**Background**

We sell construction kits to families and school clubs. Buyers aged eight and over ask for a robot that visibly walks and that they can steer from across a table. We need a six-legged walking robot kit with an infrared hand set. It has a head, a body and two arms that a child can pose.

**Goals**
- Walk at 25 mm/s or more on a table or smooth floor.
- Lift its feet at least 8 mm in mid-stride, enough for a pencil or a cable.
- Change heading on the spot, as often as wanted, and face any direction within 2 s.
- Notice a pale wall 100 mm ahead.
- Hold the arms in whatever pose they are given.
- Walk for 30 minutes on one set of cells.
- Survive a child holding the legs or twisting the body while it runs.

**Constraints**
- 30,000 kits a year, at a works cost of no more than 16 euros each.
- Robot no taller than 175 mm. Apart from the arms, everything stays within a 130 mm circle, also while walking.
- Hand set no larger than 125 x 50 x 20 mm.
- Robot and hand set together weigh no more than 400 g with cells.
- The robot runs on 6 V from household cells that the family can change.
- Cell covers open only with a tool, and their fasteners stay with the cover. The kit must pass EN 71-1 and IEC 62115.
- The buyer finishes the kit with a screwdriver and bare hands. Anything that needs soldering or pressing comes ready-made.
- Indoor use, 5 to 35 °C.

**Design reasoning**

**Walking where it faces**

The cost limit settles the number of motors first. Two servos for each leg make twelve, and even at 1.50 euros apiece they take 18 euros of a 16 euro kit. I allow myself two small brushed motors.

One motor must walk. The other could steer by stepping left and right legs against each other. With the stride I arrive at below, a foot moves about 14 mm per stance at a radius of 48 mm, so one crank turn gives about 33 degrees. Half a turn then takes 5.4 crank turns, or 2.5 s at 130 r/min, which misses the 2 s target. Instead the torso turns on the six-legged base, and it takes the walking cranks round with it. The robot walks the way it faces, and the legs need no steering.

This makes the waist an endless joint. Cells in the base would need a slip ring, so everything electrical goes above the waist.

**Six legs from two cranks**

Alternate legs form two tripods, and each tripod hangs on one three-armed carrier. A carrier circles at 3 mm radius without turning. Its height lifts the legs and its sideways travel swings them. Each lower leg link has a tail that slides through an eye of the carrier, 9 mm inside the hip, and the leg is 18 mm outside it. At dead centre the links slope by atan(3/9) = 18.4 degrees, so the feet part by 2 x 18 x sin 18.4 = 11.4 mm. A 2 mm throw would give 7.8 mm and miss the 8 mm.

An upper link 15 mm above the lower one completes a parallelogram, so the leg keeps its lean. The three legs of a tripod point in different directions and on average pass on half their swing. A crank turn therefore carries the robot 14 to 15 mm, and the feet slide a little.

I estimate the robot at 280 g, which is 2.75 N on three feet, or 0.92 N each. The 18:9 lever makes the carrier push with twice the foot load, so each hip is pushed upward with three times it, 2.75 N. A 4.6 mm collar on the acetal swivel takes this to the upper frame. The lower links turn on 2 mm steel pins in closed eyes because they carry the robot. The upper links only guide, so moulded 3 mm pins in snap eyes will do.

Lifting the body takes twice its weight times the throw. At the mass limit, with 350 g of robot, that is 3.43 N x 2 x 3 mm = 21 mN m before friction. The motor gives 0.7 mN m at 7,300 r/min. Three 3:1 stages alone would yield 0.7 x 27 x 0.65 = 12 mN m, which is too little. A first stage of 13 and 27 teeth brings the ratio to 56:1, for 26 mN m at 130 r/min. Stall is about 87 mN m.

The last pinion drives two crank gears, and each has a crank on both sides, half a turn apart. Two parallel cranks hold each follower level. The load hangs beside the follower's blade and would tip it, so the blade runs between a high inner rail and a low outer one, with 0.1 mm on each side.

The carriers ride on round journals of the followers, so the torso can turn inside them. A guide link in the lower base keeps each carrier square to the legs. Its heel pin slides in slots along the base, and the carrier slides sideways on its bar.

**The waist**

The base carries a 90-tooth internal gear. Three 3:1 stages and an idler run round it, 243:1 in all, for 30 r/min and 0.10 N m. The torso deck slides on a greased track. It carries about 2 N of upper body and 5.5 N from the loaded carrier. With a friction of 0.15 that asks (2 + 5.5) x 0.15 x 22 = 25 mN m at the track and about 12 at the larger carrier journal, well within the motor's 100. The ring's teeth overhang the deck and hold it down with 0.3 mm of play.

A child will twist the torso, so the gear before the idler contains a detent clutch that slips at about 0.11 N m. The stalled motor could give 0.35.

**Finding room for motors and cells**

The walking motor lies across the backpack. The waist motor stands upright through the neck and ends 107.5 mm above the floor. With the head's floor above it, the head would rise 20 mm and the robot would reach 177 mm, over the limit.

Four AAA cells give the 6 V. A two-by-two box behind the walking motor would add 25 mm to a backpack that already reaches 46 mm from the axis. That makes 71 mm against the permitted 65, so the cells lie in the helmet behind a rear door. This puts weight high up. A tripod's sides pass only 48 / 2 = 24 mm from the axis, so whether the centre of gravity stays inside them in every heading and stride is open and has to be worked out.

The main board stands behind the smoked visor, where the infrared receiver can see out. The obstacle lamp and its phototransistor look through two tubes in the face. Leads from the walking motor and the switch pass up through the neck; the waist motor's start in the head. Each pair ends in a plug of its own pitch, so none fits the wrong socket.

The arms have no motors. Split pegs join them, and a squeezed O-ring round each peg supplies the friction. The hand set has two AAA cells lengthwise in its heel and five keys ahead of them.

**Making and building it**

At 30,000 a year, moulds pay for themselves and bring clips, bosses and bores at no extra operation. Housings and shells are ABS. Turning gears, links, carriers and the deck are acetal, because they slide. Walls are mostly 1.4 to 1.8 mm, with draft, and slides form the cross holes. One compound gear serves in three places. Cell contacts are stamped nickel-plated steel, and the keypad is one silicone pressing. Motors, pins, O-rings and screws are bought.

The works traps the deck between frame and ring, builds the gearbox and the waist train, and fits the running gear from below. The upper carrier's ring has to be pushed over three barbs, which I estimate at 55 to 70 N, so this is no job for a child. Heel pins go in last, through the base's slots. The buyer receives this walking unit with the soldered contacts, boards and pressed inserts done. He snaps on the leg shields, closes the torso and helmet with screws, plugs in the leads and adds the arms. Service runs the same way backwards, with the arms left on their torso halves: four plugs pull out once the right helmet half is off.

**Against the brief**

- Speed: 14 mm x 130/60 = about 30 mm/s by calculation. The feet slide, so to be tested.
- Foot lift: 11.4 mm in mid-stride by geometry. Play in eyes, cranks and carriers takes some of it, so it has to be added up against the 8 mm, and the worst foot is to be tested.
- Heading: endless, and half a turn takes 1 s by the ratio. To be tested on smooth floors: at a friction of 0.3 the feet hold the base against 2.75 x 0.3 x 48 = 40 mN m. The 37 that the waist asks is friction between torso and base and cancels out at the floor, so the feet only take the torso's starts and stops. With 0.2 kg at a radius of about 30 mm, reaching 30 r/min takes 0.2 x 0.03² x 3.1 / 0.04 = 0.014 s at that grip. Unless the cranks happen to stop at dead centre, turning the torso also swings the legs.
- Wall at 100 mm: to be tested. I expect about 0.15 V from a white wall at 150 mm.
- Steering from across a table: to be tested, also with the robot's back turned, since its only receiver looks out through the visor.
- Arms holding their pose: not met for every pose, and the O-rings' grip is to be tested. With its elbow bent, a hand can meet a leg, so not every shoulder angle is free. Stops in the shoulders and elbows must together keep a bent hand from swinging down to the legs; their angles have to be worked out, and they cost some poses. The model below doesn't have these stops yet, and it can't be released without them.
- 30 minutes: 0.45 A takes 0.23 Ah. To be tested on real cells.
- Rough handling: to be tested. The waist clutch depends on friction. With leaves 1 mm thick it could slip anywhere from 0.11 to 0.30 N m. I estimate 45 MPa in the upper carrier at 0.17 N m; at 0.30 that would become 45 x 0.30 / 0.17 = 79 MPa, above acetal's yield of about 65. The leaves are therefore 0.87 mm thick. Their stiffness goes with the cube, 0.87³ = 0.66, so the clutch slips between 0.07 and 0.20 N m, which leaves 45 x 0.20 / 0.17 = 53 MPa at most. The low end is under the motor's rated 0.10 N m, but still about twice the 37 mN m that the waist asks. The walking train has no clutch. The board switches a stalled motor off, with a resettable fuse behind it, but a forced leg still loads the gears. That tooth load must be calculated before release; if it's too high, this train needs a clutch as well.
- Gears: with all play taken up, the contact ratio falls to about 1.1, so centre distances need watching.
- Height: met, 157 mm of 175. Circle: met, about 116 mm of 130 at the widest point of the walk, with the links level.
- Hand set: met, 112 x 44 x 16.6 mm over the keys, of 125 x 50 x 20.
- Mass: met by estimate, 330 g of 400 with the hand set.
- 6 V from household cells: met, 4 x 1.5 V from AAA cells behind the helmet's rear door.
- Cell covers: met. Captive M2 screws in brass inserts hold both doors.
- EN 71-1 and IEC 62115: to be tested.
- Screwdriver and hands: no other tool is needed if the walking unit comes built. Whether a child can close every snap by hand is to be tested.
- 5 to 35 °C: to be tested, above all at the cold end, where grease is stiff and cells are weak.
- Cost: not costed. Two motors, repeated parts and moulded clips serve it, but parts, assembly and the share of the moulds are still to be summed against the 16 euros.

design.py (build123d, millimetres) builds the pieces and their assembly, and ends with product, the parts list, where each made piece names the folder of its shop programs. Its other words: bodies: what moves as one, the first standing still; joins: how the copies of a body hold; joints: a tree, each at 0 in the pose drawn; loops: pins that close a linkage; couples: gears, screws, belts and cables; cables: drawn only; order: each copy with the way it comes from, and how far; show: about six seconds of the product at work; set: formed after fitting; along: threaded on before the wire is fixed; beside: lies by the product; planet: wheels on a carrier; yearly: how many are made in a year; spec: the ratings, loads, sizes and flows of such a product; drives: what moves each axis; balances: it walks, flies, swims or balances. Part 1 of 4:

FILE: design.py
"""Six-legged walking robot kit with an infrared hand set. The robot faces -y; its left side is +x."""

import functools
import math

from build123d import *


ARC = "arc"  # marks the middle point of an arc in an outline

# ---------------------------------------------------------------- moulding and screws
DRAFT, LEAST_DRAFT = 1.0, 0.6  # degrees
WALL = 1.4
PRESS, CRANK_PRESS, PIN_PRESS = 0.04, 0.08, 0.03  # a pressed shaft, crank stub or grooved pin is so much larger than its hole
PLAY = 0.2  # of a running fit between moulded pieces
LEAD_IN = 0.3  # chamfer at the mouth of a bore
SCREW_D, HEAD_D, HEAD_H = 2.3, 4.4, 1.9  # pan-head tapping screws
SHORT_SCREW, LONG_SCREW = 6, 10
PILOT, CLEAR, WELL_D, WELL_OUTSIDE, BOSS_D = 1.9, 2.5, 4.8, 7.2, 4.6

# ---------------------------------------------------------------- base
LEGS = 6
BASE_TURN = 30  # the base's own x axis runs through the left rear leg
RING_R, RING_Z, RING_TOP = 30, 56, 60.4
TEETH_Z, TEETH_TOP = 56.4, 59.4  # internal gear of the waist ring
RING_SEAT = 57.3  # screw seats in the waist ring
FRAME_Z, TRACK_Z, FRAME_BORE_R = 53, 54.5, 20
POST_R, POST_D, POST_FOOT, SKIRT_FOOT = 26.6, 4.8, 28.5, 40
PLATE_R, PLATE_Z, PLATE_TOP, PLATE_RIM = 27, 23, 24.4, 27
PLATE_SEAT = 27.1  # screw seats in the lower base
CHANNEL_X, CHANNEL_Y, CHANNEL_FOOT = 22.7, 9.1, 18.8  # guide channel through the base
HEEL_Z, HEEL_SLOT = 21.3, (12.2, 21.9)  # slots for the guide links' heel pins

# ---------------------------------------------------------------- legs
HIP_R, UPPER_HIP_Z, LOWER_HIP_Z = 27, 46.5, 31.5
SWIVEL_FOOT, SWIVEL_TOP, JOURNAL_D = 27.6, 51.3, 2.8
COLLAR_D, COLLAR_H = 4.6, 1  # a standing leg's swivel bears on the upper frame with this collar
LINK, LINK_PIN, LINK_EYE, LINK_MOUTH = 18, 3, 3.2, 2.4
HIP_FORK, LEG_FORK, CHEEK = 4.5, 3.6, 1.6  # half widths inside a link's forks
TAIL, TAIL_D, TAIL_ROOT_D, TAIL_END = 9, 3.6, 4.2, 14.4  # lever of the lower link inside the hip
YOKE_X, YOKE_HALF = 4.2, 2.6  # joins the tail to the cheeks
THROW = 3  # of the walking cranks
LIFT = math.degrees(math.atan2(THROW, TAIL))  # of the links, with the cranks at dead centre
LEG_LEAN = 16
LEG_PIN = (8.7, 24.6)  # upper pin in the leg's own frame: outward from its back, upward from its groove
PIN_PITCH = UPPER_HIP_Z - LOWER_HIP_Z
LOWER_PIN = (LEG_PIN[0] - PIN_PITCH * math.sin(math.radians(LEG_LEAN)), LEG_PIN[1] - PIN_PITCH * math.cos(math.radians(LEG_LEAN)))
TOE_AT, TOE_R, TOE_HALF = (2.6, -11.7), 4.2, 4.6
SHIELD_WALL, SHIELD_HALF, GROOVE_DEPTH = 1.6, 8.5, 0.6
SHIELD_CROWN = [(0, -14.2), (3, -15), (7.6, -12.6), (12, -7), (15.2, 1), (16.9, 12), (16.6, 23), (13.2, 29), (7.5, 31.4), (3, 31.8), (0, 31.4)]
SHIELD_SIDE = [(0, -10.5), (3, -12.4), (6.2, -10.5), (10.3, -5.4), (13.5, 1), (15, 11), (14.8, 20), (12.2, 25.2), (7.5, 26.8), (3, 27), (0, 25)]
SHIELD_WIDTHS = [(6.1, -17), (8.6, 8), (9, 34)]  # half width at three heights
WINDOWS, WINDOW_HALF = [(8.5, 12.5), (21.3, 25)], 2.4
BRIDGE, HOOK_ROOT, HOOK_T, HOOK_CATCH = 13, 7.5, 1, 0.35  # inner face of the strip between the windows, and the hooks that spring over it
PIVOT_PIN = 12  # length of the steel pins at both ends of the lower link

# ---------------------------------------------------------------- carriers, followers and guides
EYE_R, EYE_HALF, EYE_BAR, EYE_FLARE, EYE_SIDE, EYE_FOOT = HIP_R - TAIL, TAIL_D / 2 + PLAY, 1.3, 0.4, 3.9, -3.8
SPIDER_Z, SPIDER_TOP = 2.6, 4.9  # lower carrier's plate, above its eyes
BELL_Z, BELL_TOP = 12.5, 15  # upper carrier's ring, above its eyes
BELL_JOURNAL_R, SPIDER_JOURNAL_D = 15.1, 4.6
BELL_PLAY, BELL_CATCH, BELL_RAMP, BELL_BARB_HALF = 0.15, 0.55, 2, 2.5  # the ring's bore is a ramp that spreads it over the upper follower's barbs
HANGER_CHEEK, HANGER_FLARE = 1.7, 0.6  # cheeks beside the hanger's eye: how far they reach inward, and their slope away from the link's tail
KNUCKLE_AT, KNUCKLE_R, KNUCKLE_HALF, KNUCKLE_LUG = (6, -7.3), 2.1, 4.5, 1.6  # longer than it is off centre, so it slides freely up to a friction of 0.7
GUIDE, GUIDE_CHEEK, GUIDE_BAR, HEEL_PIN = 11.5, 1.3, 18, 22  # guide link, and the lengths of its two steel pins
FOLLOWER_X, FOLLOWER_OUT, CRANK_PIN = 6.9, 9.1, 3
RAIL_IN, RAIL_OUT = FOLLOWER_X - PLAY / 2, FOLLOWER_OUT + PLAY / 2  # each follower slides between a high inner rail and a low outer one, greased
RAIL_Z, RAIL_HALF, APRON_Z, APRON_HALF = 57.3, 0.8, 50, 4
DECK_EDGE, GUIDE_SCREW = -11.7, (-14.6, 0)  # where the upper follower's guide sits on the deck

# ---------------------------------------------------------------- gears and gearbox
MODULE, PRESSURE_ANGLE, BACKLASH, CENTRE_PLAY = 0.5, 20, 0.05, 0.07
PINION_SHIFT, WHEEL_SHIFT, PINION_TIP, WHEEL_TIP, IDLER_TIP = 0.3, -0.2, 0.95, 1.05, 1.15  # in modules; contact ratio 1.4, and 1.1 with all play taken up
PINION_TEETH, WHEEL_TEETH, IDLER_TEETH, RING_TEETH = 10, 30, 16, 90
WALK_PINION_TEETH, FIRST_TEETH = 13, 27  # first stage of the walking train, on the same centres as the others
STAGE, FIRST_STAGE = WHEEL_TEETH / PINION_TEETH, FIRST_TEETH / WALK_PINION_TEETH
WALK_RATIO, WAIST_RATIO = FIRST_STAGE * STAGE**3, STAGE**3 * RING_TEETH / PINION_TEETH
CENTRES = MODULE * (PINION_TEETH + WHEEL_TEETH) / 2 + CENTRE_PLAY
WHEEL_W, PINION_W, LONG_GEAR, HUB_D = 2.2, 3, 12.8, 8
SHAFT_D, GEAR_PLAY, SHAFT_SEAT, IDLER_POST = 2, 0.1, 2.05, 3
GEAR_BORE = SHAFT_D + GEAR_PLAY
PINION_HUB, PINION_SEAT, PINION_L = 3.8, 4.5, 5.3  # a motor's pinion is pressed on until the shaft meets the floor of its bore
STUB_D, STUB_FLAT, CRANK_X, CRANK_W = 4, 1.2, 4.35, 2.4
MOTOR_D, MOTOR_FLATS, MOTOR_BODY, MOTOR_CAP, MOTOR_TABS = 20.1, 15.1, 25, 5, 3  # 130 size
MOTOR_SHAFT_L, MOTOR_BOSS, MOTOR_BOSS_H, MOTOR_TAB_AT = 9, 6.1, 1.6, 6.6
LEAD_SLOT = 1.6  # the walking motor comes with its leads and plug; the leads lie into its cradle from above
MOTOR_RPM, MOTOR_TORQUE, MOTOR_STALL = 7300, 0.0007, 0.0024  # at rated torque, on the 5 V that cells, diode and bridge leave; N m
CLUTCH_R, CLUTCH_WEB, CLUTCH_W, CLUTCH_NOTCHES, CLUTCH_CATCH, CLUTCH_LEAF, BUMP_D = 5.2, 1, 3.2, 12, 0.35, 0.87, 1.8  # detent clutch of the waist
CLUTCH_FLANK = 30  # degrees from the rim; shallow enough for the leaf that runs tip first to ride out too
CLUTCH_SLIP = 0.11  # N m at the waist, at a friction of 0.2


def toward(point, length, angle):
    return point[0] + length * math.cos(math.radians(angle)), point[1] + length * math.sin(math.radians(angle))


CRANK_Z, CRANK_SPREAD = 59.5, 54  # 108 degrees between the two meshes keeps both crank gears in step
WALK_3 = (0, CRANK_Z + CENTRES * math.cos(math.radians(CRANK_SPREAD)))  # axes of the walking train, as y and z
CRANKS = [toward(WALK_3, CENTRES, -90 + side * CRANK_SPREAD) for side in (-1, 1)]
WALK_2 = toward(WALK_3, CENTRES, 40)
WALK_1 = toward(WALK_2, CENTRES, 0)
WALK_MOTOR = toward(WALK_1, CENTRES, -7.5)
WALK_3_X, WALK_2_X, WALK_1_X, WALK_PINION_X = -2.6, -12.6, -15.2, -15.9
KEEL_IN, KEEL_OUT, KEEL_END, STEP_Z = 2.75, 4.2, 20.6, 66
MOTOR_WALL_IN, MOTOR_WALL_OUT, COVER_IN, COVER_OUT = -8.4, -9.9, -16.4, -17.7
FIRST_SHAFT, CASE_TOP = 10, 83.2  # the first gear's shaft, pressed in flush with the motor's wall; the beam over the motor
CASE_SCREWS, CASE_PEGS = [(-3.7, 75.2), (40.2, 72.9)], [(-18.3, 61.9), (18.3, 61.9)]
CASE_FEET = [(5.2, -16.9), (5.2, 16.9)]
DECK_R, DECK_Z, DECK_TOP, DECK_PLAY = 24.2, 54.55, 56.1, 0.3
MOUNT_AT, MOUNT_IN, MOUNT_OUT, MOUNT_R, MOUNT_PEG = (-7.5, 63), 16, 18.5, 2.6, 3  # a lug on each side of the deck carries a torso half
WAIST_3 = (14.8, 0)  # axes of the waist train, as x and y; the first gear shares the third one's shaft
WAIST_2 = toward(WAIST_3, CENTRES, -105)
WAIST_MOTOR = toward(WAIST_3, CENTRES, 135)
IDLER = toward((0, 0), MODULE * (RING_TEETH - IDLER_TEETH) / 2 - CENTRE_PLAY, 19.6)
WAIST_3_TOP, WAIST_2_TOP, WAIST_1_TOP, WAIST_PINION_Z = 69.2, 71.85, 74.5, 72
WAIST_2_SEAT = WAIST_2_TOP - WHEEL_W - PINION_W - 0.1
COVER_POSTS, COVER_POST_TOP = [(13.5, 12.6), (-14.2, -11.4)], 72
WAIST_COVER_Z, WAIST_COVER_TOP = 78, 79.5
MOTOR_HOOK, HOOK_WINDOW, HOOK_Z = (3.4, 8.8), 2.6, WAIST_COVER_TOP + MOTOR_BODY - MOTOR_CAP + 0.15  # hooks of the waist motor, from y to y

# ---------------------------------------------------------------- torso
TORSO_Z, TORSO_TOP, TORSO_WALL = 60.6, 87.5, 1.4
TORSO_FOOT = [(0, -25.7), (7.7, -24.7), (14.8, -22), (21, -16.7), (24.9, -9.2), (26.2, 0), (24.9, 9.2), (20.8, 16.5), (14.8, 22), (7.7, 24.9), (0, 26)]
TORSO_NECK = [(0, -21), (10.6, -18.9), (20.2, -13), (21.3, -8.6), (22, -4), (22.4, 3), (21.8, 10), (20.3, 15), (17, 18.8), (8.6, 20.6), (0, 21.4)]
PACK_HALF, PACK_FRONT, PACK_BACK, PACK_TOP, PACK_CORNER = 21.6, 9, 46, 85.2, 4
PACK_SLOT = (39.4, 65.5, 43, 80.5)  # recess in each side of the backpack
PACK_SCREW = (27.7, 82.4)
PACK_LOW_SCREW, FRONT_PEG = (41.1, 65.3), (-17.6, 74.2)
NECK_HALF, NECK_FRONT, NECK_BACK, NECK_FLANGE = 18.5, -11.5, 19.6, 89.7
FOOT_NOTCH = (2, -20, 62.3)  # in the foot of the left half: from this x, in front of this y, up to this z
CHEST_Z, CHEST_FOOT, CHEST_TOP, CHEST_PROUD = 78, 6.7, 8.9, 0.8  # height and half widths of the chest insert
CHEST_PEG, SIDE_PEG_D = (-17, 82.5), 2.4
SWITCH_AT = (41.5, 81)  # middle of the power switch, as y and z
SWITCH_L, SWITCH_W, SWITCH_H, SWITCH_TRAVEL, SWITCH_SLOT = 11.6, 4, 5, 2.5, 3

# ---------------------------------------------------------------- arms
SHOULDER = (34.5, -1.8, 82)  # middle of the left shoulder cup
SHOULDER_SEAT, SHOULDER_PEG, SHOULDER_SLIT = 23.2, 4, 1.6
GRIP = 5  # of every split peg; its legs are this long so that they spring past the bore at under 2% strain
CORD, SQUEEZE, GLAND = 1, 0.2, 1.3  # an O-ring round each split peg gives the joint its friction
ARM_SPREAD = 48
UPPER_ARM, FOREARM, WRIST, WRIST_Z = 17, 23.5, 12.8, -0.7
CUP_R, CUP_RIM, CUP_TOP, CUP_WALL = 9.4, -3.5, 5.8, 1.2
BLOCK_HALF, BLOCK_SIDE, BLOCK_Z, BLOCK_TOP = 3, 4.6, -0.9, 4.1  # head of the shoulder joint inside the cup
BEAM_HALF, FOREARM_HALF = 3.3, 3.6
ELBOW_D, ELBOW_PEG, ELBOW_SLIT, ELBOW_CORE, ELBOW_LOW, ELBOW_SPLIT, ELBOW_TOP = 8.2, SHOULDER_PEG, 1.8, 2, -4.5, 2, 6.3
HAND_R, HAND_BORE_R, HAND_HALF, HAND_GAP, WRIST_PEG, WRIST_SLIT, BARB = 9.5, 4.8, 4.5, 2.3, 3.2, 1, 0.4
HAND_RIBS = [55, -55, 120, -120, 180]  # degrees from its mouth
FOREARM_WINDOW, FOREARM_PANEL = (5.6, 9.8), 0.25
LEFT_POSE, RIGHT_POSE = (0, -88, -26), (100, 51, -58)  # shoulder, elbow, wrist

# ---------------------------------------------------------------- head
HEAD_Z, HEAD_HALF, HEAD_WALL = 121, 35.6, 1.8
HEAD_PROFILE = [(0, 85.5), (14.5, 86), (29, 91.8), (38.6, 104.6), (40.2, 121), (34.5, 135.3), (24.2, 145.2), (12.1, 150.3),
                (0, 151.2), (-12.3, 150.4), (-25.3, 146.3), (-34.2, 135.2), (-36, 121), (-35.2, 106.4), (-28, 93), (-14.4, 86.2)]
HEAD_ROWS = [(0, 1), (7, 0.996), (14, 0.984), (20, 0.943), (25, 0.855), (29, 0.712), (32, 0.526), (34, 0.327)]  # x, and the profile's size there
HEAD_FLOOR, HEAD_FLOOR_TOP = 87.6, 89.6
FACE_Y = -25.8
FACE_RIM = [(FACE_Y, 80), (FACE_Y, 136.1, 15), (-4.8, 145.7, 3), (-3.6, 160)]
BROW_LINE = [(-45, 136.4), (-26, 141.3), (-13.6, 143), (-12.6, 138)]
BROW_NOTCH = [(9.6, -19.6, 5.5), (10.8, 0)]
SILL_Y, SILL_Z = -11, 147.5  # ledge in the notch, in front of the crest
PANEL_TOP, SEAM = 110, 0.1
LENS = [(4, 107.8, 1.5), (26.4, 107.4, 0.8), (19.5, 96.8, 9), (4.8, 94, 3)]  # raised pad round each tube
CHEEK_X, CHEEK_Z, CHEEK_R = 32.2, 123, 105  # the facet round each ear
EAR_AT, EAR_X, EAR_R, EAR_H, EAR_CAP_R, EAR_CAP_H = (4, 123.8), 29.8, 14.3, 9.4, 10.7, 3.8
EAR_PEGS, EAR_PEG_D = [(4, 116.8), (4, 130.8)], 3
EAR_POCKET_TIP = (-1.5, 107.5, 4.5)
FIN, FIN_LOW, FIN_HIGH = [(11.5, 134.4), (26.6, 142.5, 0.8), (28.8, 136.6, 0.8), (16.6, 120), (12, 124)], 4.2, 7.2
FIN_WINDOW = [(18, 134.4), (21, 135.8), (22.6, 132.4), (19, 130.2)]
LATCH = (-17.6, 120.2, -10.5, 125.6)
CREST_Z, CREST_R, CREST_L, CREST_FRONT, CREST_FOOT = 138, 19, 31, -4, 143.6
CREST_BAND, CREST_SLOPE, CREST_HOOD = 150.3, 30, 11.4  # height and lean of the blend round its foot; half width of its recess
CREST_PLAN = [(13.2, CREST_FRONT), (12.3, 6.5, ARC), (8.8, 17), (0, 23, ARC)]
CREST_PEGS = [(2, 146.3), (9, 146.3)]
TUBES, TUBE_TIP, TUBE_BORE = [(-9.3, 105.6), (9.3, 105.6)], -47, 3.4
OPTIC_D, OPTIC_L, OPTIC_FLANGE, SPACER_D, SPACER_L = 3, 5.2, 3.8, 4, 19
FRAME_FRONT, FRAME_BACK, STRAP_X = -24, -22.6, 27.4  # face frame
VISOR_SCREWS, PANEL_SCREWS, BROW_SCREWS, FRAME_TOP = [(-22, 124), (22, 124)], [(-19, 103.5), (19, 103.5)], [(-13, -20.2), (13, -20.2)], 141
EYES, RECEIVER = [(-11, 126), (11, 126)], (0, 135)  # lamps and infrared receiver behind the visor
BOARD_Y, BOARD_T, BOARD_Z, BOARD_W, BOARD_H, BOARD_CORNER = -16, 1.2, 119, 46, 46, 5  # back face of the main board
BOARD_SCREWS, TUBE_STEP = [(-19, 115), (19, 115)], BOARD_T - BOARD_Y + SPACER_L + 1.4
# Sockets on the main board's back, as x, z and pitch: each of another series, and all in the open until the right helmet half goes on
SOCKETS = {"cells": (-9, 99.8, 2.5), "walk": (-18, 106.5, 2), "waist": (-18.6, 132, 1.5), "switch": (-18, 123.5, 1.25)}
HELMET_PEG, HELMET_SCREWS, LUG_HALF = (22, 138.2), [(22, 104.8), (-7, 139.4)], 0.8
BOX_LUGS = [HELMET_PEG, HELMET_SCREWS[0]]

# ---------------------------------------------------------------- cells
CELL_D, CELL_L, CELL_PITCH = 10.3, 44.3, 10.7  # AAA (IEC LR03)
CONTACT_T, CONTACT_W, CONTACT_HOLE, CONTACT_STUD = 0.4, 9.4, 1.5, 3.4
DOME_D, DOME_H = 3.2, 0.6  # with the shortest pip, 0.8, a cell's shoulder stays 1.4 off the plate
STUD_D, STUD_HEAD, STUD_HEAD_H = 1.3, 2.1, 0.8  # heat-staked over the contacts
SPRING_D, SPRING_WIRE, SPRING_FITTED, SPRING_FREE = 5.5, 0.45, 3.6, 7
CELL_ROOM = CELL_L + SPRING_FITTED + 2 * CONTACT_T + DOME_H
BOX_Z, BOX_FLOOR, BOX_PARTING, BOX_HALF, BOX_OUTSIDE = 121.5, -13.7, 26, 10.7, 12.6
DOOR_Y, DOOR_T, DOOR_HALF, DOOR_SCREWS = BOX_FLOOR + CELL_ROOM, 2, 17.8, [(-14.5, BOX_Z), (14.5, BOX_Z)]
# Both cell doors have captive screws: ISO 7045 M2 in a brass insert, with a retaining washer that lets them out of the insert but not out of the door
DOOR_SCREW_D, DOOR_SCREW_L, DOOR_HEAD_D, DOOR_HEAD_H, DOOR_BOSS_D = 2, 8, 4, 1.6, 6.6
INSERT_D, INSERT_L, WASHER_D, WASHER_T, WASHER_ROOM = 3, 3, 4, 0.4, 3.7

# ---------------------------------------------------------------- hand set
SET_AT, SET_TURN = (-74, -166), 2
SET_L, SET_W, SET_H, SET_SEAM, SET_WALL, SET_EDGE = 112, 44, 16, 3, 1.6, 1.5
GRIPS, GRIP_R, GRIP_DEPTH = [21.5, 40, 58.5], 5.5, 3
KEYS_Y, KEY_D, KEY_PROUD, ARROW_BASE, ARROW_TIP, ARROW_HALF, ARROW_SWITCH = 77, 8.6, 0.6, 10.2, 20.6, 7.4, 13.6
SET_BOARD_Z, SET_BOARD_HALF, SET_BOARD_HEEL, SET_BOARD_NOSE, SET_LAMP_Z, TACT_H = 9.5, 17.5, 59.6, 104.5, 7.5, 1.5
SET_BOARD_SCREWS, SET_POSTS = [(-12.5, 93), (12.5, 93)], [(-13, 63.5), (13, 63.5)]
SET_SCREWS, SET_FOOT = [(-15.4, 8), (15.4, 8), *SET_BOARD_SCREWS], 8.5  # and where the bosses of the two shells meet
SET_PADS = [(-5.4, 61.6), (5.4, 61.6)]  # for the cells' leads
TROUGH_Y, TROUGH_TOP, SET_CELL_Z, SET_DOOR_T, SET_DOOR_SCREWS = 6.4, 12.4, 7, 1.5, [(-15.4, 31), (15.4, 31)]
CONTACT_RIB, CONTACT_LANE, ROOF_GAP = 1.4, 6, 8  # ribs in front of the contacts, the lane of a spring between them, and its way through the roof

# ================================================================ sketches and features
XY, YZ = Plane.XY, Plane.YZ
XZ = Plane((0, 0, 0), (1, 0, 0), (0, -1, 0))  # sketches in x and z; its levels are -y


def filled(edges):
    face = Face(Wire(edges))
    return face if face.normal_at().Z > 0 else -face


def outline(points):
    """A sketch through corners (u, v), rounded corners (u, v, radius) and middles of arcs (u, v, ARC)."""
    spots, path = [Vector(p[0], p[1]) for p in points], []
    for i, point in enumerate(points):
        kind = point[2] if len(point) > 2 else 0
        if kind in (0, ARC):
            path.append((spots[i], kind == ARC))
            continue
        back, on = (spots[i - 1] - spots[i]).normalized(), (spots[(i + 1) % len(spots)] - spots[i]).normalized()
        half = math.radians(back.get_angle(on)) / 2
        reach, rise = kind / math.tan(half), kind / math.sin(half) - kind
        path += [(spots[i] + back * reach, False), (spots[i] + (back + on).normalized() * rise, True), (spots[i] + on * reach, False)]
    edges = []
    for i, (spot, middle) in enumerate(path):
        after, bent = path[(i + 1) % len(path)]
        if middle:
            edges.append(Edge.make_three_point_arc(path[i - 1][0], spot, after))
        elif not bent and (after - spot).length > 1e-6:
            edges.append(Edge.make_line(spot, after))
    return filled(edges)


def belt(circles):
    """The sketch that a taut belt makes round circles (u, v, radius), listed anticlockwise; a negative radius presses it in."""
    sides = []
    for (u, v, r), (u2, v2, r2) in zip(circles, circles[1:] + circles[:1]):
        sides.append(math.degrees(math.atan2(v2 - v, u2 - u) - math.acos((r - r2) / math.hypot(u2 - u, v2 - v))))
    points = []
    for i, (u, v, r) in enumerate(circles):
        wrap = (sides[i] - sides[i - 1]) % 360 if r > 0 else -((sides[i - 1] - sides[i]) % 360)
        points += [toward((u, v), r, sides[i - 1]), (*toward((u, v), r, sides[i - 1] + wrap / 2), ARC), toward((u, v), r, sides[i])]
    return outline(points)


def disc(d, at=(0, 0)):
    return Face(Wire.make_circle(d / 2, Plane((at[0], at[1], 0))))


def rect(u0, v0, u1, v1, r=0):
    return outline([(u0, v0, r), (u1, v0, r), (u1, v1, r), (u0, v1, r)])


def mirrored(half):
    """The points of a half outline, followed by their images on the other side of v = 0."""
    return half + [(p[0], -p[1], *p[2:]) for p in half[::-1] if p[1]]


def drafted(sketch, start, end, plane=XY, draft=DRAFT):
    """The sketch extruded from one level of the plane to another, narrowing by its draft."""
    way = plane.z_dir * math.copysign(1, end - start)
    solid = Solid.extrude(plane.offset(start) * sketch.faces()[0], way * abs(end - start))
    walls = [f for f in solid.faces() if abs(f.normal_at().dot(way)) < 1e-6]
    return solid.draft(walls, Plane(plane.offset(start).origin, z_dir=way), draft) if draft else solid


def parted(sketch, low, parting, high, plane=XY, draft=DRAFT):
    """The sketch extruded both ways from a mould's parting level."""
    return drafted(sketch, parting, low, plane, draft).fuse(drafted(sketch, parting, high, plane, draft))


def turned(points, plane=XY):
    """A profile of radii and levels, revolved about the plane's normal."""
    return plane.location * Solid.revolve(XZ * outline(points), 360, Axis.Z)


def pad(sketch, start, end, plane=XY, draft=DRAFT):
    add(drafted(sketch, start, end, plane, draft))


def pocket(sketch, mouth, floor, plane=XY, draft=DRAFT):
    add(drafted(sketch, mouth, floor, plane, draft), mode=Mode.SUBTRACT)


def pegs(d, places, start, end, plane=XY, draft=LEAST_DRAFT):
    add([drafted(disc(d, at), start, end, plane, draft) for at in places])


def holes(d, places, mouth, floor, plane=XY, draft=0):
    add([drafted(disc(d, at), mouth, floor, plane, draft) for at in places], mode=Mode.SUBTRACT)


def pilots(places, mouth, floor, plane=XY):
    holes(PILOT, places, mouth, floor, plane, LEAST_DRAFT)


def lead_ins(d, places, mouth, way, plane=XY, size=LEAD_IN):
    """Chamfers the mouths of bores that run from a level in the given direction."""
    cone = turned([(0, mouth), (d / 2 + size, mouth), (d / 2 - 0.1, mouth + way * (size + 0.1)), (0, mouth + way * (size + 0.1))])
    add([plane.location * Pos(*at) * cone for at in places], mode=Mode.SUBTRACT)


def seats(d, places, mouth, floor, plane=XY, through=False):
    """Bores with a lead-in; at both ends, if they are entered from both."""
    way = math.copysign(1, floor - mouth)
    holes(d, places, mouth, floor, plane)
    lead_ins(d, places, mouth, way, plane)
    if through:
        lead_ins(d, places, floor, -way, plane)


def dowels(d, places, root, tip, plane=XY):
    """Pegs with a chamfered tip."""
    neck = tip - math.copysign(LEAD_IN, tip - root)
    add([plane.location * Pos(*at) * turned([(0, root), (d / 2, root), (d / 2, neck), (d / 2 - LEAD_IN, tip), (0, tip)]) for at in places])


def snap_eye(bore, mouth, at, angle):
    """A bore with a narrower mouth and a lead-in, opening toward the angle."""
    lips = outline(mirrored([(0, mouth / 2), (bore / 2 + 0.1, mouth / 2), (bore / 2 + 2.6, mouth / 2 + 0.9)]))
    return Pos(*at) * Rot(0, 0, angle) * (disc(bore) + lips).faces()[0]


def split_peg(d, slit, plane):
    """A peg along the plane's normal, slit along the plane's x axis; each leg has a barb and a lead-in behind the grip."""
    r, grip = d / 2, GRIP + 0.15
    barb = turned([(0, grip), (r, grip), (r, grip + 0.3), (r - 0.6, grip + 1.2), (0, grip + 1.2)])
    legs = [(Pos(0, way * BARB) * barb) & drafted(rect(-d, way * slit / 2, d, way * d), 0, 2 * GRIP, draft=0) for way in (-1, 1)]
    shank = drafted(disc(d), -0.5, grip, draft=0).cut(drafted(rect(-slit / 2, 0, slit / 2, 2 * GRIP, 0.3), -d, d, YZ, 0))
    return plane.location * shank.fuse(*legs)


def peg_eye(d, at, mouth, way, plane=XY):
    """The bore of a split peg, with the O-ring's gland at its mouth."""
    holes(d + PLAY, [at], mouth, mouth + way * (GRIP + 0.5), plane)
    holes(d + 2 * (CORD - SQUEEZE), [at], mouth, mouth + way * GLAND, plane)


def gear_outline(teeth, shift=0.0, addendum=1.0, dedendum=1.25, backlash=BACKLASH):
    """Involute teeth, the first one centred on +u."""
    angle, pitch = math.radians(PRESSURE_ANGLE), MODULE * teeth / 2
    base, tip, root = pitch * math.cos(angle), pitch + MODULE * (addendum + shift), pitch - MODULE * (dedendum - shift)
    involute = lambda a: math.tan(a) - a
    thick = (MODULE * (math.pi / 2 + 2 * shift * math.tan(angle)) - backlash) / (2 * pitch) + involute(angle)
    half = lambda r: math.degrees(thick - involute(math.acos(min(base / r, 1))))
    low = max(base, root)
    flank = [(root, 0)] * (root < base - 0.02) + [(low, 0), ((2 * low + tip) / 3, ARC), (tip, 0)]
    points = []
    for k in range(teeth):
        middle = 360 * k / teeth
        points += [(*toward((0, 0), r, middle - half(r)), kind) for r, kind in flank]
        points += [(*toward((0, 0), r, middle + half(r)), kind) for r, kind in flank[::-1]]
    return outline(points)


@functools.cache
def pinion_outline(teeth=PINION_TEETH, tip=PINION_TIP):
    return gear_outline(teeth, PINION_SHIFT, tip)


@functools.cache
def wheel_outline(teeth=WHEEL_TEETH):
    return gear_outline(teeth, WHEEL_SHIFT, WHEEL_TIP)


def motor_outline(play=0.0):
    r, flat = MOTOR_D / 2 + play, MOTOR_FLATS / 2 + play
    corner = math.sqrt(r * r - flat * flat)
    return outline([(corner, -flat), (r, 0, ARC), (corner, flat), (-corner, flat), (-r, 0, ARC), (-corner, -flat)])


def ring_of(radius, count, first=0):
    return [toward((0, 0), radius, first + 360 * k / count) for k in range(count)]


# ================================================================ base
POSTS, HIPS = ring_of(POST_R, LEGS, 30), ring_of(HIP_R, LEGS)
RING_PEG = 2.2


def make_waist_ring():
    with BuildPart() as ring:
        add(turned([(DECK_R + 0.4, RING_Z), (RING_R, RING_Z), (RING_R - 0.06, RING_TOP), (RING_R - 1.2, RING_TOP), (RING_R - 1.25, TEETH_TOP),
                    (21.5, TEETH_TOP), (21.5, TEETH_Z), (DECK_R + 0.4, TEETH_Z)]))
        pocket(gear_outline(RING_TEETH, addendum=1.3, dedendum=0.8, backlash=-BACKLASH), TEETH_TOP + 0.5, TEETH_Z - 0.2, draft=0)
        dowels(RING_PEG, POSTS[1::2], RING_Z, RING_Z - 2.4)
        holes(WELL_D, POSTS[::2], RING_TOP, RING_SEAT, draft=DRAFT)
        holes(CLEAR, POSTS[::2], RING_SEAT, RING_Z)
    return ring.part


def make_upper_frame():
    skirt = turned([(26.4, FRAME_Z), (29.4, FRAME_Z), (28.5, SKIRT_FOOT), (26.9, SKIRT_FOOT)])
    skirt &= drafted(outline([(-6.6, FRAME_Z + 1), (-5.1, SKIRT_FOOT + 0.1, 1.8), (5.1, SKIRT_FOOT + 0.1, 1.8), (6.6, FRAME_Z + 1)]), 20, 35, YZ, 0)
    with BuildPart() as frame:
        add(turned([(FRAME_BORE_R, FRAME_Z), (29.7, FRAME_Z), (29.65, RING_Z), (28.3, RING_Z), (28.27, TRACK_Z),
                    (FRAME_BORE_R + LEAD_IN, TRACK_Z), (FRAME_BORE_R, TRACK_Z - LEAD_IN)]))
        pegs(4.8, HIPS, TRACK_Z, RING_Z)
        pegs(4.8, HIPS, FRAME_Z, SWIVEL_TOP + PLAY)
        pegs(4.2, POSTS, TRACK_Z, RING_Z)
        with PolarLocations(0, LEGS, 30):
            add(skirt)
            pad(rect(POST_R, -0.75, 29.3, 0.75), FRAME_Z, POST_FOOT + 1.6, draft=LEAST_DRAFT)  # rib down each post
        pegs(POST_D, POSTS, FRAME_Z, POST_FOOT)
        seats(JOURNAL_D + PLAY, HIPS, SWIVEL_TOP + PLAY, RING_Z)
        pilots(POSTS[::2], RING_Z, RING_SEAT - SHORT_SCREW - 1)
        seats(RING_PEG + PLAY, POSTS[1::2], RING_Z, RING_Z - 3)
        pilots(POSTS, POST_FOOT, PLATE_SEAT + SHORT_SCREW + 1)
    return frame.part


def heel_slots():
    half = (SHAFT_D + PLAY) / 2
    return [rect(way * HEEL_SLOT[0], HEEL_Z - half, way * HEEL_SLOT[1], HEEL_Z + half, 0.5) for way in (-1, 1)]


def make_lower_base():
    with BuildPart() as base:
        add(turned([(0, PLATE_Z), (PLATE_R - 0.03, PLATE_Z), (PLATE_R, PLATE_TOP), (PLATE_R - 0.04, PLATE_RIM), (PLATE_R - WALL, PLATE_RIM),
                    (PLATE_R - WALL - 0.05, PLATE_TOP), (0, PLATE_TOP)]))
        add([parted(disc(5.2, at), PLATE_Z, PLATE_TOP, SWIVEL_FOOT - 0.1) for at in HIPS])
        pegs(WELL_OUTSIDE, POSTS, PLATE_TOP, POST_FOOT, draft=DRAFT)
        pegs(POST_D + 1.9, POSTS, POST_FOOT, POST_FOOT + 1.5)
        pad(rect(-CHANNEL_X - WALL, -CHANNEL_Y - WALL, CHANNEL_X + WALL, CHANNEL_Y + WALL, 2), PLATE_Z, CHANNEL_FOOT, draft=LEAST_DRAFT)
        pocket(rect(-CHANNEL_X, -CHANNEL_Y - 0.05, CHANNEL_X, CHANNEL_Y + 0.05, 0.6), PLATE_TOP, CHANNEL_FOOT, draft=LEAST_DRAFT)  # open below, to reach the links
        for slot in heel_slots():
            pocket(slot, -CHANNEL_Y - WALL, CHANNEL_Y + WALL, XZ, 0)
        seats(JOURNAL_D + PLAY, HIPS, SWIVEL_FOOT - 0.1, PLATE_TOP)
        seats(POST_D - 0.25, POSTS, POST_FOOT + 1.5, POST_FOOT)
        holes(WELL_D, POSTS, PLATE_Z, PLATE_SEAT, draft=DRAFT)
        holes(CLEAR, POSTS, PLATE_SEAT, POST_FOOT)
    return base.part


# ================================================================ legs; x points outward
def make_swivel():
    top, foot, r = SWIVEL_TOP - LOWER_HIP_Z, SWIVEL_FOOT - LOWER_HIP_Z, JOURNAL_D / 2
    with BuildPart() as swivel:
        add(turned([(0, foot - 2.5), (r - 0.3, foot - 2.5), (r, foot - 2.2), (r, foot), (1.85, foot), (1.85, top), (r, top), (r, top + 2.4), (r - 0.3, top + 2.7), (0, top + 2.7)]))
        pegs(COLLAR_D, [(0, 0)], top - COLLAR_H, top, draft=0)
        for block in (disc(4.1), rect(-1.7, PIN_PITCH - 1.7, 1.7, PIN_PITCH + 1.7, 0.5)):
            add(parted(block, PLAY / 2 - HIP_FORK, 0, HIP_FORK - PLAY / 2, XZ, LEAST_DRAFT))
        pegs(LINK_PIN, [(0, PIN_PITCH)], -HIP_FORK - CHEEK, HIP_FORK + CHEEK, XZ, 0)
        seats(SHAFT_D - PIN_PRESS, [(0, 0)], PLAY / 2 - HIP_FORK, HIP_FORK - PLAY / 2, XZ, through=True)
    return swivel.part


def link_plan(offset, start):
    return outline(mirrored([(start, HIP_FORK + offset), (5, HIP_FORK + offset), (10, LEG_FORK + offset), (LINK + 4, LEG_FORK + offset)]))


def link_frame(start):
    """Two cheeks from the hip to the leg, with a deck on top."""
    side = disc(6.2) + rect(0, -2.3, LINK, 2.3) + disc(4.6, (LINK, 0)) + rect(start, -YOKE_HALF, 0, YOKE_HALF)
    with BuildPart() as link:
        add(parted(link_plan(CHEEK, -5), -3.2, 0, 3.2))
        pocket(link_plan(0, -6), -3.3, 3.3, draft=0)
        pad(link_plan(0.5, 4.2) & rect(4.2, -9, LINK - 4.8, 9), 1, 2.3, draft=0)
        add(drafted(side, -8, 8, XZ, 0), mode=Mode.INTERSECT)
    return link.part


def make_upper_link():
    with BuildPart() as link:
        add(link_frame(-1))
        pocket(snap_eye(LINK_EYE, LINK_MOUTH, (0, 0), 90), -8, 8, XZ, 0)
        pegs(LINK_PIN, [(LINK, 0)], -LEG_FORK - 0.5, LEG_FORK + 0.5, XZ, 0)
    return link.part


def make_lower_link():
    r, root, flush = TAIL_D / 2, TAIL_ROOT_D / 2, HIP_FORK + CHEEK
    yoke = outline(mirrored([(-YOKE_X, -YOKE_HALF), (-3.1, -YOKE_HALF), (-2.3, 0)]))
    with BuildPart() as link:
        add(link_frame(-YOKE_X))
        pad(yoke, -HIP_FORK - 0.5, HIP_FORK + 0.5, XZ, 0)
        add(turned([(0, -3.5), (root, -3.5), (root, -YOKE_X), (r, -YOKE_X - 1.2), (r, 0.4 - TAIL_END), (r - 0.4, -TAIL_END), (0, -TAIL_END)], YZ))
        for side in (-1, 1):  # both pins are pressed in flush
            pegs(4, [(LINK, 0)], side * (LEG_FORK + 0.5), side * flush, XZ, 0)
        seats(SHAFT_D + PLAY, [(0, 0), (LINK, 0)], -flush, flush, XZ, through=True)  # closed eyes, since this link carries the robot
    return link.part


def make_leg_core():
    half = LEG_FORK - 0.15
    (u0, v0), (u1, v1) = WINDOWS[0], WINDOWS[1]
    spine = outline([(1.6, -9), (5.3, -8.8), (9.8, 0), (9.8, 15), (BRIDGE - 0.05, 15.5), (BRIDGE - 0.05, 18.3), (9.8, 18.8), (9.8, 23), (6.6, 23), (3.6, 13.5), (2.4, 6)])
    with BuildPart() as core:
        add(parted(spine + disc(5.8, LEG_PIN) + disc(5.2, LOWER_PIN), -half, 0, half, XZ))
        with Locations((TOE_AT[0], 0, TOE_AT[1])):
            add(turned([(0, -TOE_HALF), (TOE_R - 1, -TOE_HALF), (TOE_R, 0, ARC), (TOE_R - 1, TOE_HALF), (0, TOE_HALF)], XZ))
        for side in (-1, 1):
            pocket(rect(HOOK_ROOT, v0 - 2.8, 11, v0 + 0.7, 0.5), side * half, 0, XZ, LEAST_DRAFT)
        for root, way, start in ((v0 - 0.55, -1, HOOK_ROOT - 0.3), (u1 + 0.55, 1, 9.5)):  # hooks that catch in the shield's windows; the long lower one gives way for both
            barb, back = root - way * HOOK_CATCH, root + way * HOOK_T
            hook = [(start, root), (BRIDGE + 1.05, root), (BRIDGE + 1.05, barb), (BRIDGE + 1.4, barb), (BRIDGE + 2.3, root + way * 0.3), (BRIDGE + 2.3, back), (start, back)]
            add(parted(outline(hook), -WINDOW_HALF + 0.3, 0, WINDOW_HALF - 0.3, XZ, 0))
        for side in (-1, 1):
            pocket(outline([(3, -6.6), (5.1, -6.6), (8.6, 0.3), (8.6, 6.3), (3.6, 6.3)]), side * half, side * 0.7, XZ)
            pocket(disc(3.6, TOE_AT), side * TOE_HALF, side * 0.7, XZ)
            pocket(snap_eye(LINK_EYE + 0.07, LINK_MOUTH + 0.05, LEG_PIN, 180), side * half, 0, XZ, LEAST_DRAFT)
        seats(SHAFT_D - PIN_PRESS, [LOWER_PIN], -half, half, XZ, through=True)
    return core.part


@functools.cache
def shield_body(inset):
    """The leg's crowned outside, or a smaller body inside it."""
    def section(points, y):
        spots = []
        for i, (u, v) in enumerate(points):
            way = (Vector(*points[min(i + 1, len(points) - 1)]) - Vector(*points[max(i - 1, 0)])).normalized()
            spots.append(Vector(u - way.Y * inset if u else -inset, y, v + way.X * inset))
        return Wire([Edge.make_spline(spots, parameters=list(range(len(spots)))), Edge.make_line(spots[-1], spots[0])])

    reach = 1.15
    edge = [(a + (c - a) * reach**2, b + (d - b) * reach**2) for (a, b), (c, d) in zip(SHIELD_CROWN, SHIELD_SIDE)]
    return Solid.make_loft([section(edge, -SHIELD_HALF * reach), section(SHIELD_CROWN, 0), section(edge, SHIELD_HALF * reach)])


def shield_slab(inset):
    """What lies between the shield's flat sides."""
    (a, low), (b, middle), (c, high) = [(half - inset, v) for half, v in SHIELD_WIDTHS]
    return drafted(outline([(a, low), (b, middle, ARC), (c, high), (-c, high), (-b, middle, ARC), (-a, low)]), -3, 19, YZ, 1.5)


def shield_room(wall):
    """The hollow of the shield, open at the top for the link and at the bottom for the toe."""
    openings = [drafted(rect(-2, 20, 7.6, 36), -12, 12, XZ, 0), drafted(outline([(-2, -20), (14, -20), (14, -11.5), (7.2, -11.3), (5.2, -7.5), (-2, -6.5)]), -12, 12, XZ, 0)]
    strip = drafted(rect(-WINDOW_HALF - 1.2, WINDOWS[0][1] - 0.5, WINDOW_HALF + 1.2, WINDOWS[1][0] + 0.5), 19, BRIDGE, YZ)
    strip = strip.cut(drafted(rect(-WINDOW_HALF, WINDOWS[0][1] + 1, WINDOW_HALF, WINDOWS[1][0] - 1), BRIDGE - 1, BRIDGE + 3.1 - wall, YZ))  # cored against sink marks
    return (shield_body(wall).fuse(*openings) & shield_slab(wall - 0.1)).cut(strip)


def make_leg_shield():
    under_groove = shield_body(GROOVE_DEPTH) & shield_slab(GROOVE_DEPTH)
    with BuildPart() as shield:
        add(shield_body(0) & shield_slab(0))
        add(shield_room(SHIELD_WALL), mode=Mode.SUBTRACT)
        add(drafted(rect(-12, -1.3, 12, 1.3), 19, -1, YZ).cut(under_groove), mode=Mode.SUBTRACT)
        add(drafted(rect(-WINDOW_HALF, WINDOWS[0][0] + 1, WINDOW_HALF, 34), 19, 11, YZ).cut(shield_body(GROOVE_DEPTH)), mode=Mode.SUBTRACT)
        for (low, high), ledge in zip(WINDOWS, ((0, -0.5), (0.5, 0))):
            pocket(rect(-WINDOW_HALF - 0.05, low, WINDOW_HALF + 0.05, high), 18, BRIDGE + 1, YZ, LEAST_DRAFT)
            pocket(rect(-WINDOW_HALF + 0.05, low + ledge[0] + 0.05, WINDOW_HALF - 0.05, high + ledge[1] - 0.05), BRIDGE + 1, BRIDGE - 0.5, YZ, 0)
    return shield.part


# ================================================================ carriers; z = 0 at the eyes
EYE_NOSE = [(EYE_R + EYE_BAR - 0.35, EYE_SIDE), (EYE_R + EYE_BAR + 0.15, EYE_SIDE - 1.5)]  # bevelled for the swing of the yoke


def stirrup(top):
    """The sides and the bottom bar of an eye; its top bar is the carrier's own edge, so that steel from both mould halves forms the hole."""
    return drafted(outline(mirrored([(EYE_R - 0.02, EYE_SIDE), *EYE_NOSE])), top, EYE_FOOT, draft=LEAST_DRAFT)


def eye_flares():
    """What is cut from an eye, outside and inside its throat, to let the link's tail tilt."""
    def flare(way):
        rings = []
        for step in (0, 2):
            spread = EYE_HALF + step * EYE_FLARE
            corners = [(-spread, -spread), (spread, -spread), (spread + 0.04, EYE_HALF), (-spread - 0.04, EYE_HALF)] if way > 0 else [(-9, -1), (9, -1), (9, spread), (-9, spread)]
            rings.append((YZ.offset(EYE_R - 0.03 + way * step) * outline(corners)).outer_wire())
        return Solid.make_loft(rings, ruled=True)

    return [flare(1).fuse(drafted(rect(EYE_R - 0.22, 1 - EYE_SIDE, EYE_R + 3, EYE_SIDE - 1), BELL_TOP + 1, EYE_HALF, draft=LEAST_DRAFT)), flare(-1)]


def hanger_top():
    """The upper carrier's hanger slopes in from an eye to the knuckle, under the sweep of the link's tail."""
    return [(EYE_R + 0.2, -EYE_HALF - 0.2), (12, -4.5), (KNUCKLE_AT[0], KNUCKLE_AT[1] + KNUCKLE_R)]


def hanger_cheek(side):
    """Deepens one side of the hanger's eye, through which the guide link keeps the carrier square."""
    back = EYE_R - HANGER_CHEEK
    plan = [(EYE_R + 0.2, EYE_HALF + 0.2), (back, EYE_HALF + 0.2 + HANGER_FLARE * HANGER_CHEEK), (back, KNUCKLE_HALF), (EYE_R - 0.2, KNUCKLE_HALF), (EYE_R + 0.7, EYE_SIDE - 0.4)]
    return drafted(outline([(x, side * y) for x, y in plan]), EYE_HALF + 1, EYE_FOOT, draft=0)


def knuckle_bore():
    seats(GEAR_BORE, [KNUCKLE_AT], -KNUCKLE_HALF - 0.05, KNUCKLE_HALF + 0.05, XZ, through=True)


def make_upper_carrier():
    tongue = turned([(16.45, BELL_Z), (18.7, BELL_Z), (18.55, EYE_HALF), (16.6, EYE_HALF)])
    tongue &= drafted(outline([(-6.2, BELL_Z), (-4.4, 1), (4.4, 1), (6.2, BELL_Z)]), 10, 20, YZ, 0)
    (x, z), inside = KNUCKLE_AT, KNUCKLE_HALF - KNUCKLE_LUG
    hanger = outline(hanger_top() + [(x - KNUCKLE_R, z, ARC), (x, z - KNUCKLE_R), (12.5, -7), (EYE_R + 0.2, -4.9), (EYE_R + 0.8, EYE_FOOT), (EYE_R + 0.8, -2.9)])
    plan = outline(mirrored([(0, KNUCKLE_HALF), (EYE_R - 2, KNUCKLE_HALF), (EYE_R - 0.4, EYE_SIDE - 0.2), (EYE_R + 1, EYE_SIDE - 0.4)]))
    hollow = outline([(0, -4), (x + 1.6, -4), (x + 1.6, z + 0.9), (12, -5.9), (15.5, -4.6), (15.5, -11), (0, -11)])
    bore = BELL_JOURNAL_R + BELL_PLAY
    with BuildPart() as carrier:
        add(turned([(bore + BELL_CATCH, BELL_TOP), (bore, BELL_TOP - BELL_RAMP), (bore, BELL_Z), (18.7, BELL_Z), (17.6, BELL_TOP)]))
        with PolarLocations(0, 3):
            add(tongue)
            add(stirrup(BELL_Z))
            add(eye_flares(), mode=Mode.SUBTRACT)
        add((drafted(hanger, -5, 5, XZ, 0) & drafted(plan, 0, -10, draft=0)).cut(drafted(hollow, -inside, inside, XZ, 0)))
        add([hanger_cheek(side).cut(eye_flares()[0]) for side in (-1, 1)])
        knuckle_bore()
    return carrier.part


def make_lower_carrier():
    (x, z), arm = KNUCKLE_AT, KNUCKLE_HALF + 0.1
    hanger = drafted(belt([(x, z, KNUCKLE_R), (x, SPIDER_Z, 3.2)]), -arm - 1, arm + 1, XZ, 0)
    with BuildPart() as carrier:
        pad(disc(13), SPIDER_Z, SPIDER_TOP, draft=0)
        with PolarLocations(0, 3):
            pad(outline(mirrored([(0, arm), (EYE_R - 1.2, arm), *EYE_NOSE])), SPIDER_Z, SPIDER_TOP, draft=0)
            pad(rect(EYE_R - EYE_BAR, -EYE_SIDE, EYE_R + 0.3, EYE_SIDE), SPIDER_Z, EYE_HALF, draft=0)
            add(stirrup(SPIDER_Z))
            pocket(rect(9.6, -2.7, EYE_R - EYE_BAR - 0.7, 2.7, 1), SPIDER_TOP, SPIDER_Z, draft=0)
            add(eye_flares(), mode=Mode.SUBTRACT)
        for side in (-1, 1):
            add(hanger & drafted(rect(0, side * (arm - KNUCKLE_LUG - 0.2), 12, side * arm), SPIDER_Z, -10, draft=LEAST_DRAFT))
        pad(rect(x - 0.7, 1 - arm, x + 0.7, arm - 1), SPIDER_Z, z + KNUCKLE_R, draft=LEAST_DRAFT)
        knuckle_bore()
        seats(SPIDER_JOURNAL_D + PLAY, [(0, 0)], SPIDER_TOP, SPIDER_Z)
    return carrier.part


GUIDE_WEB = (1.6, -1.8, 5.4, -0.5)


def make_guide_link():
    """Two cheeks that slide between the channel's walls; their keels stay between them when the carrier is up."""
    half, side = GUIDE_BAR / 2, drafted(belt([(0, 0, 1.9), (GUIDE - 0.5, -2.8, 1.6), (GUIDE, 0, 1.9)]), -12, 12, XZ, 0)
    with BuildPart() as link:
        for way in (-1, 1):
            add(side & parted(rect(-3, way * (half - GUIDE_CHEEK), GUIDE + 3, way * half), -5, 0, 3, draft=LEAST_DRAFT))
        pad(rect(*GUIDE_WEB), 0.5 - half, half - 0.5, XZ, 0)
        seats(SHAFT_D - PRESS, [(0, 0), (GUIDE, 0)], -half, half, XZ, through=True)
    return link.part


# ================================================================ followers, drawn with their holes on the crank axes
FOLLOWER_END = 2.9
BARB_ANGLES = [0, 120, 240]

def make_upper_follower():
    low, high, r = LOWER_HIP_Z + BELL_Z - 0.1, LOWER_HIP_Z + BELL_TOP + 0.1, BELL_JOURNAL_R
    reach, tip = CRANKS[1][0] + FOLLOWER_END, r + BELL_PLAY + BELL_CATCH
    barb = turned([(r - WALL, low), (tip, low), (tip, low - 0.4), (r - 0.1, low - 1.2), (r - WALL, low - 1.2)])
    barb &= drafted(rect(0, -BELL_BARB_HALF, 20, BELL_BARB_HALF), low - 2, low + 1, draft=0)
    with BuildPart() as follower:
        add(turned([(r - WALL, low), (r, low), (r, high), (r + 1.6, high), (r + 1.6, high + 1.2), (r - WALL - 0.07, high + 1.2), (r - WALL - 0.07, high)]))
        add(parted(rect(-FOLLOWER_OUT, -15, -FOLLOWER_X, 15) & disc(2 * r - 1), low, high, high + 1.2, draft=LEAST_DRAFT))
        for side in (-1, 1):  # ribs that bring the far side's load to the blade
            add(parted(rect(-FOLLOWER_OUT + 1, side * 9, r, side * (9 + WALL)) & disc(2 * r - 1), low, high, high + 1.2, draft=LEAST_DRAFT))
        blade = drafted(rect(-FOLLOWER_OUT, -reach - 0.2, -FOLLOWER_X, reach + 0.2), high, CRANK_Z + FOLLOWER_END, draft=LEAST_DRAFT)
        add(blade & drafted(outline([(-reach - 0.15, high), (reach + 0.15, high), (reach, CRANK_Z + FOLLOWER_END, 2.8), (-reach, CRANK_Z + FOLLOWER_END, 2.8)]), -12, 0, YZ, 0))
        with PolarLocations(0, len(BARB_ANGLES)):
            add(barb)
            add(drafted(rect(0, -4.2, 20, 4.2) - disc(2 * r), high - 0.1, high + 2, draft=0), mode=Mode.SUBTRACT)
        seats(CRANK_PIN + PLAY, CRANKS, -FOLLOWER_X - 0.1, -FOLLOWER_OUT, YZ)
    return follower.part


def make_lower_follower():
    foot, y = LOWER_HIP_Z + SPIDER_TOP + 0.1, CRANKS[1][0]
    head = belt([(y, CRANK_Z, FOLLOWER_END), (-y, CRANK_Z, FOLLOWER_END), (0, 51.5, 2.4)])
    with BuildPart() as follower:
        sole = outline([(-5, foot + 0.06), (0, foot), (10, foot + 0.12), (10, foot + 3.5), (-5, foot + 3.3)])
        add(drafted(disc(9) + outline(mirrored([(0, 2.6), (FOLLOWER_OUT, 2.5)])), foot - 1, foot + 4, draft=0) & drafted(sole, -5, 5, XZ, 0))
        pad(head + rect(-2.5, foot + 1, 2.5, 54), FOLLOWER_X, FOLLOWER_OUT, YZ, 0)
        pad(rect(-1.5, foot + 1, 1.5, 54), FOLLOWER_X, KEEL_OUT + 0.4, YZ)
        pegs(SPIDER_JOURNAL_D, [(0, 0)], foot + 1, LOWER_HIP_Z + SPIDER_Z - 0.1, draft=0)
        pilots([(0, 0)], LOWER_HIP_Z + SPIDER_Z - 0.1, foot + 5)
        seats(CRANK_PIN + PLAY, CRANKS, FOLLOWER_X, FOLLOWER_OUT, YZ)
    return follower.part


def make_follower_guide():
    """The upper follower's outer rail. It bears on the edge of the deck, and goes in once the follower is on its pins."""
    back, foot, top = DECK_EDGE + 0.05, DECK_TOP + WALL, CRANK_Z + 2
    side = [(-RAIL_OUT, APRON_Z), (-RAIL_OUT, top), (-RAIL_OUT - WALL, top), (back, foot), (GUIDE_SCREW[0] - 3, foot), (GUIDE_SCREW[0] - 3, DECK_TOP),
            (back, DECK_TOP), (back, DECK_Z), (-RAIL_OUT - 1.5, APRON_Z + 2.3), (-RAIL_OUT - WALL, APRON_Z)]
    with BuildPart() as guide:
        add(parted(outline(side), -APRON_HALF, 0, APRON_HALF, XZ, LEAST_DRAFT))
        holes(CLEAR, [GUIDE_SCREW], foot, DECK_TOP)
    return guide.part


# ================================================================ gears
def dish(face, way):
    """Cores a wheel out between its hub and its rim."""
    add(turned([(HUB_D / 2 + 0.1, face), (5.6, face), (5.5, face + way * 0.9), (HUB_D / 2 + 0.2, face + way * 0.9)]), mode=Mode.SUBTRACT)


def gear_bore(start, end, d=GEAR_BORE):
    seats(d, [(0, 0)], start, end, through=True)


def motor_pinion(teeth):
    with BuildPart() as pinion:
        extrude(teeth, PINION_W)
        pegs(PINION_HUB, [(0, 0)], PINION_W, PINION_L, draft=DRAFT)
        seats(SHAFT_D - PRESS, [(0, 0)], 0, PINION_SEAT)
    return pinion.part


def make_walk_pinion():
    return motor_pinion(pinion_outline(WALK_PINION_TEETH))


def make_waist_pinion():
    return motor_pinion(pinion_outline(tip=0.8))  # short teeth pass the hole for the motor's boss


def make_first_gear():
    with BuildPart() as gear:
        extrude(wheel_outline(FIRST_TEETH), WHEEL_W)
        pad(pinion_outline(), WHEEL_W, WHEEL_W + PINION_W, draft=0)
        gear_bore(0, WHEEL_W + PINION_W)
    return gear.part


def make_compound_gear():
    with BuildPart() as gear:
        extrude(wheel_outline(), WHEEL_W)
        pad(pinion_outline(), WHEEL_W, WHEEL_W + PINION_W, draft=0)
        dish(0, 1)
        gear_bore(0, WHEEL_W + PINION_W)
    return gear.part


def make_long_gear():
    with BuildPart() as gear:
        extrude(wheel_outline(), WHEEL_W)
        pegs(HUB_D, [(0, 0)], WHEEL_W, LONG_GEAR - PINION_W - 0.2)
        pad(pinion_outline(), LONG_GEAR - PINION_W - 0.2, LONG_GEAR, draft=0)
        dish(0, 1)
        gear_bore(0, LONG_GEAR)
    return gear.part


BUMP_AT = CLUTCH_R + CLUTCH_CATCH - BUMP_D / 2


def make_clutch_wheel():
    flank = math.radians(CLUTCH_FLANK)
    apex = (BUMP_AT + BUMP_D / 2 / math.cos(flank), 0)
    notch = outline([apex, toward(apex, 1.4, 90 + CLUTCH_FLANK), toward(apex, 1.4, -90 - CLUTCH_FLANK)])
    with BuildPart() as wheel:
        extrude(wheel_outline(), WHEEL_W)
        pegs(13.2, [(0, 0)], WHEEL_W, CLUTCH_W, draft=0)
        holes(2 * CLUTCH_R, [(0, 0)], CLUTCH_W, CLUTCH_WEB)
        with PolarLocations(0, CLUTCH_NOTCHES):
            pocket(notch, CLUTCH_W, CLUTCH_WEB, draft=0)
        seats(GEAR_BORE, [(0, 0)], CLUTCH_WEB, 0)
    return wheel.part


def make_clutch_pinion():
    """Two curved leaves carry bumps that lie in the wheel's V notches, and ride out when the torso is forced round."""
    outer, top = CLUTCH_R - 0.25, CLUTCH_W - 0.1
    leaves = (disc(2 * outer) - disc(2 * (outer - CLUTCH_LEAF))) & rect(-9, -9, 0, 9)
    with BuildPart() as gear:
        pegs(6.6, [(0, 0)], CLUTCH_WEB, LONG_GEAR - PINION_W - 0.2)
        pad(pinion_outline(), LONG_GEAR - PINION_W - 0.2, LONG_GEAR, draft=0)
        pad(leaves, CLUTCH_WEB, top, draft=0)
        pad(rect(0.3 - outer, -0.9, -2, 0.9), CLUTCH_WEB, top, draft=0)
        pegs(BUMP_D, ring_of(BUMP_AT, 2, 90), CLUTCH_WEB, top, draft=0)
        gear_bore(CLUTCH_WEB, LONG_GEAR)
    return gear.part


def make_idler():
    with BuildPart() as idler:
        extrude(gear_outline(IDLER_TEETH, addendum=IDLER_TIP), TEETH_TOP - TEETH_Z)
        gear_bore(0, TEETH_TOP - TEETH_Z, IDLER_POST + GEAR_PLAY)
    return idler.part


def make_crank_gear():
    end = CRANK_X + CRANK_W
    with BuildPart() as gear:
        pad(wheel_outline(), -0.1, KEEL_IN - 0.15, draft=0)
        for face, way in ((-0.1, 1), (KEEL_IN - 0.15, -1)):
            add(turned([(0, face), (5.6, face), (5.5, face + way * 0.75), (0, face + way * 0.75)]), mode=Mode.SUBTRACT)
        add(turned([(0, -end), (STUB_D / 2 - 0.3, -end), (STUB_D / 2, 0.3 - end), (STUB_D / 2, end - 0.3), (STUB_D / 2 - 0.3, end), (0, end)]))
        for side in (-1, 1):  # opposite flats set the two cranks half a turn apart
            pocket(rect(side * STUB_FLAT, -3, side * 3, 3), side * end, side * CRANK_X, draft=0)
    return gear.part


def make_crank():
    r, top = CRANK_PIN / 2, FOLLOWER_OUT - CRANK_X - 0.05
    with BuildPart() as crank:
        extrude(belt([(0, 0, 3.3), (THROW, 0, 2.4)]), CRANK_W)
        with Locations((THROW, 0, 0)):
            add(turned([(0, CRANK_W), (r, CRANK_W), (r, top - 0.3), (r - 0.3, top), (0, top)]))
        pocket(disc(STUB_D - CRANK_PRESS) & rect(-3, -3, STUB_FLAT - CRANK_PRESS / 2, 3), 0, CRANK_W, draft=0)  # the flat drives; the follower keeps it on
    return crank.part
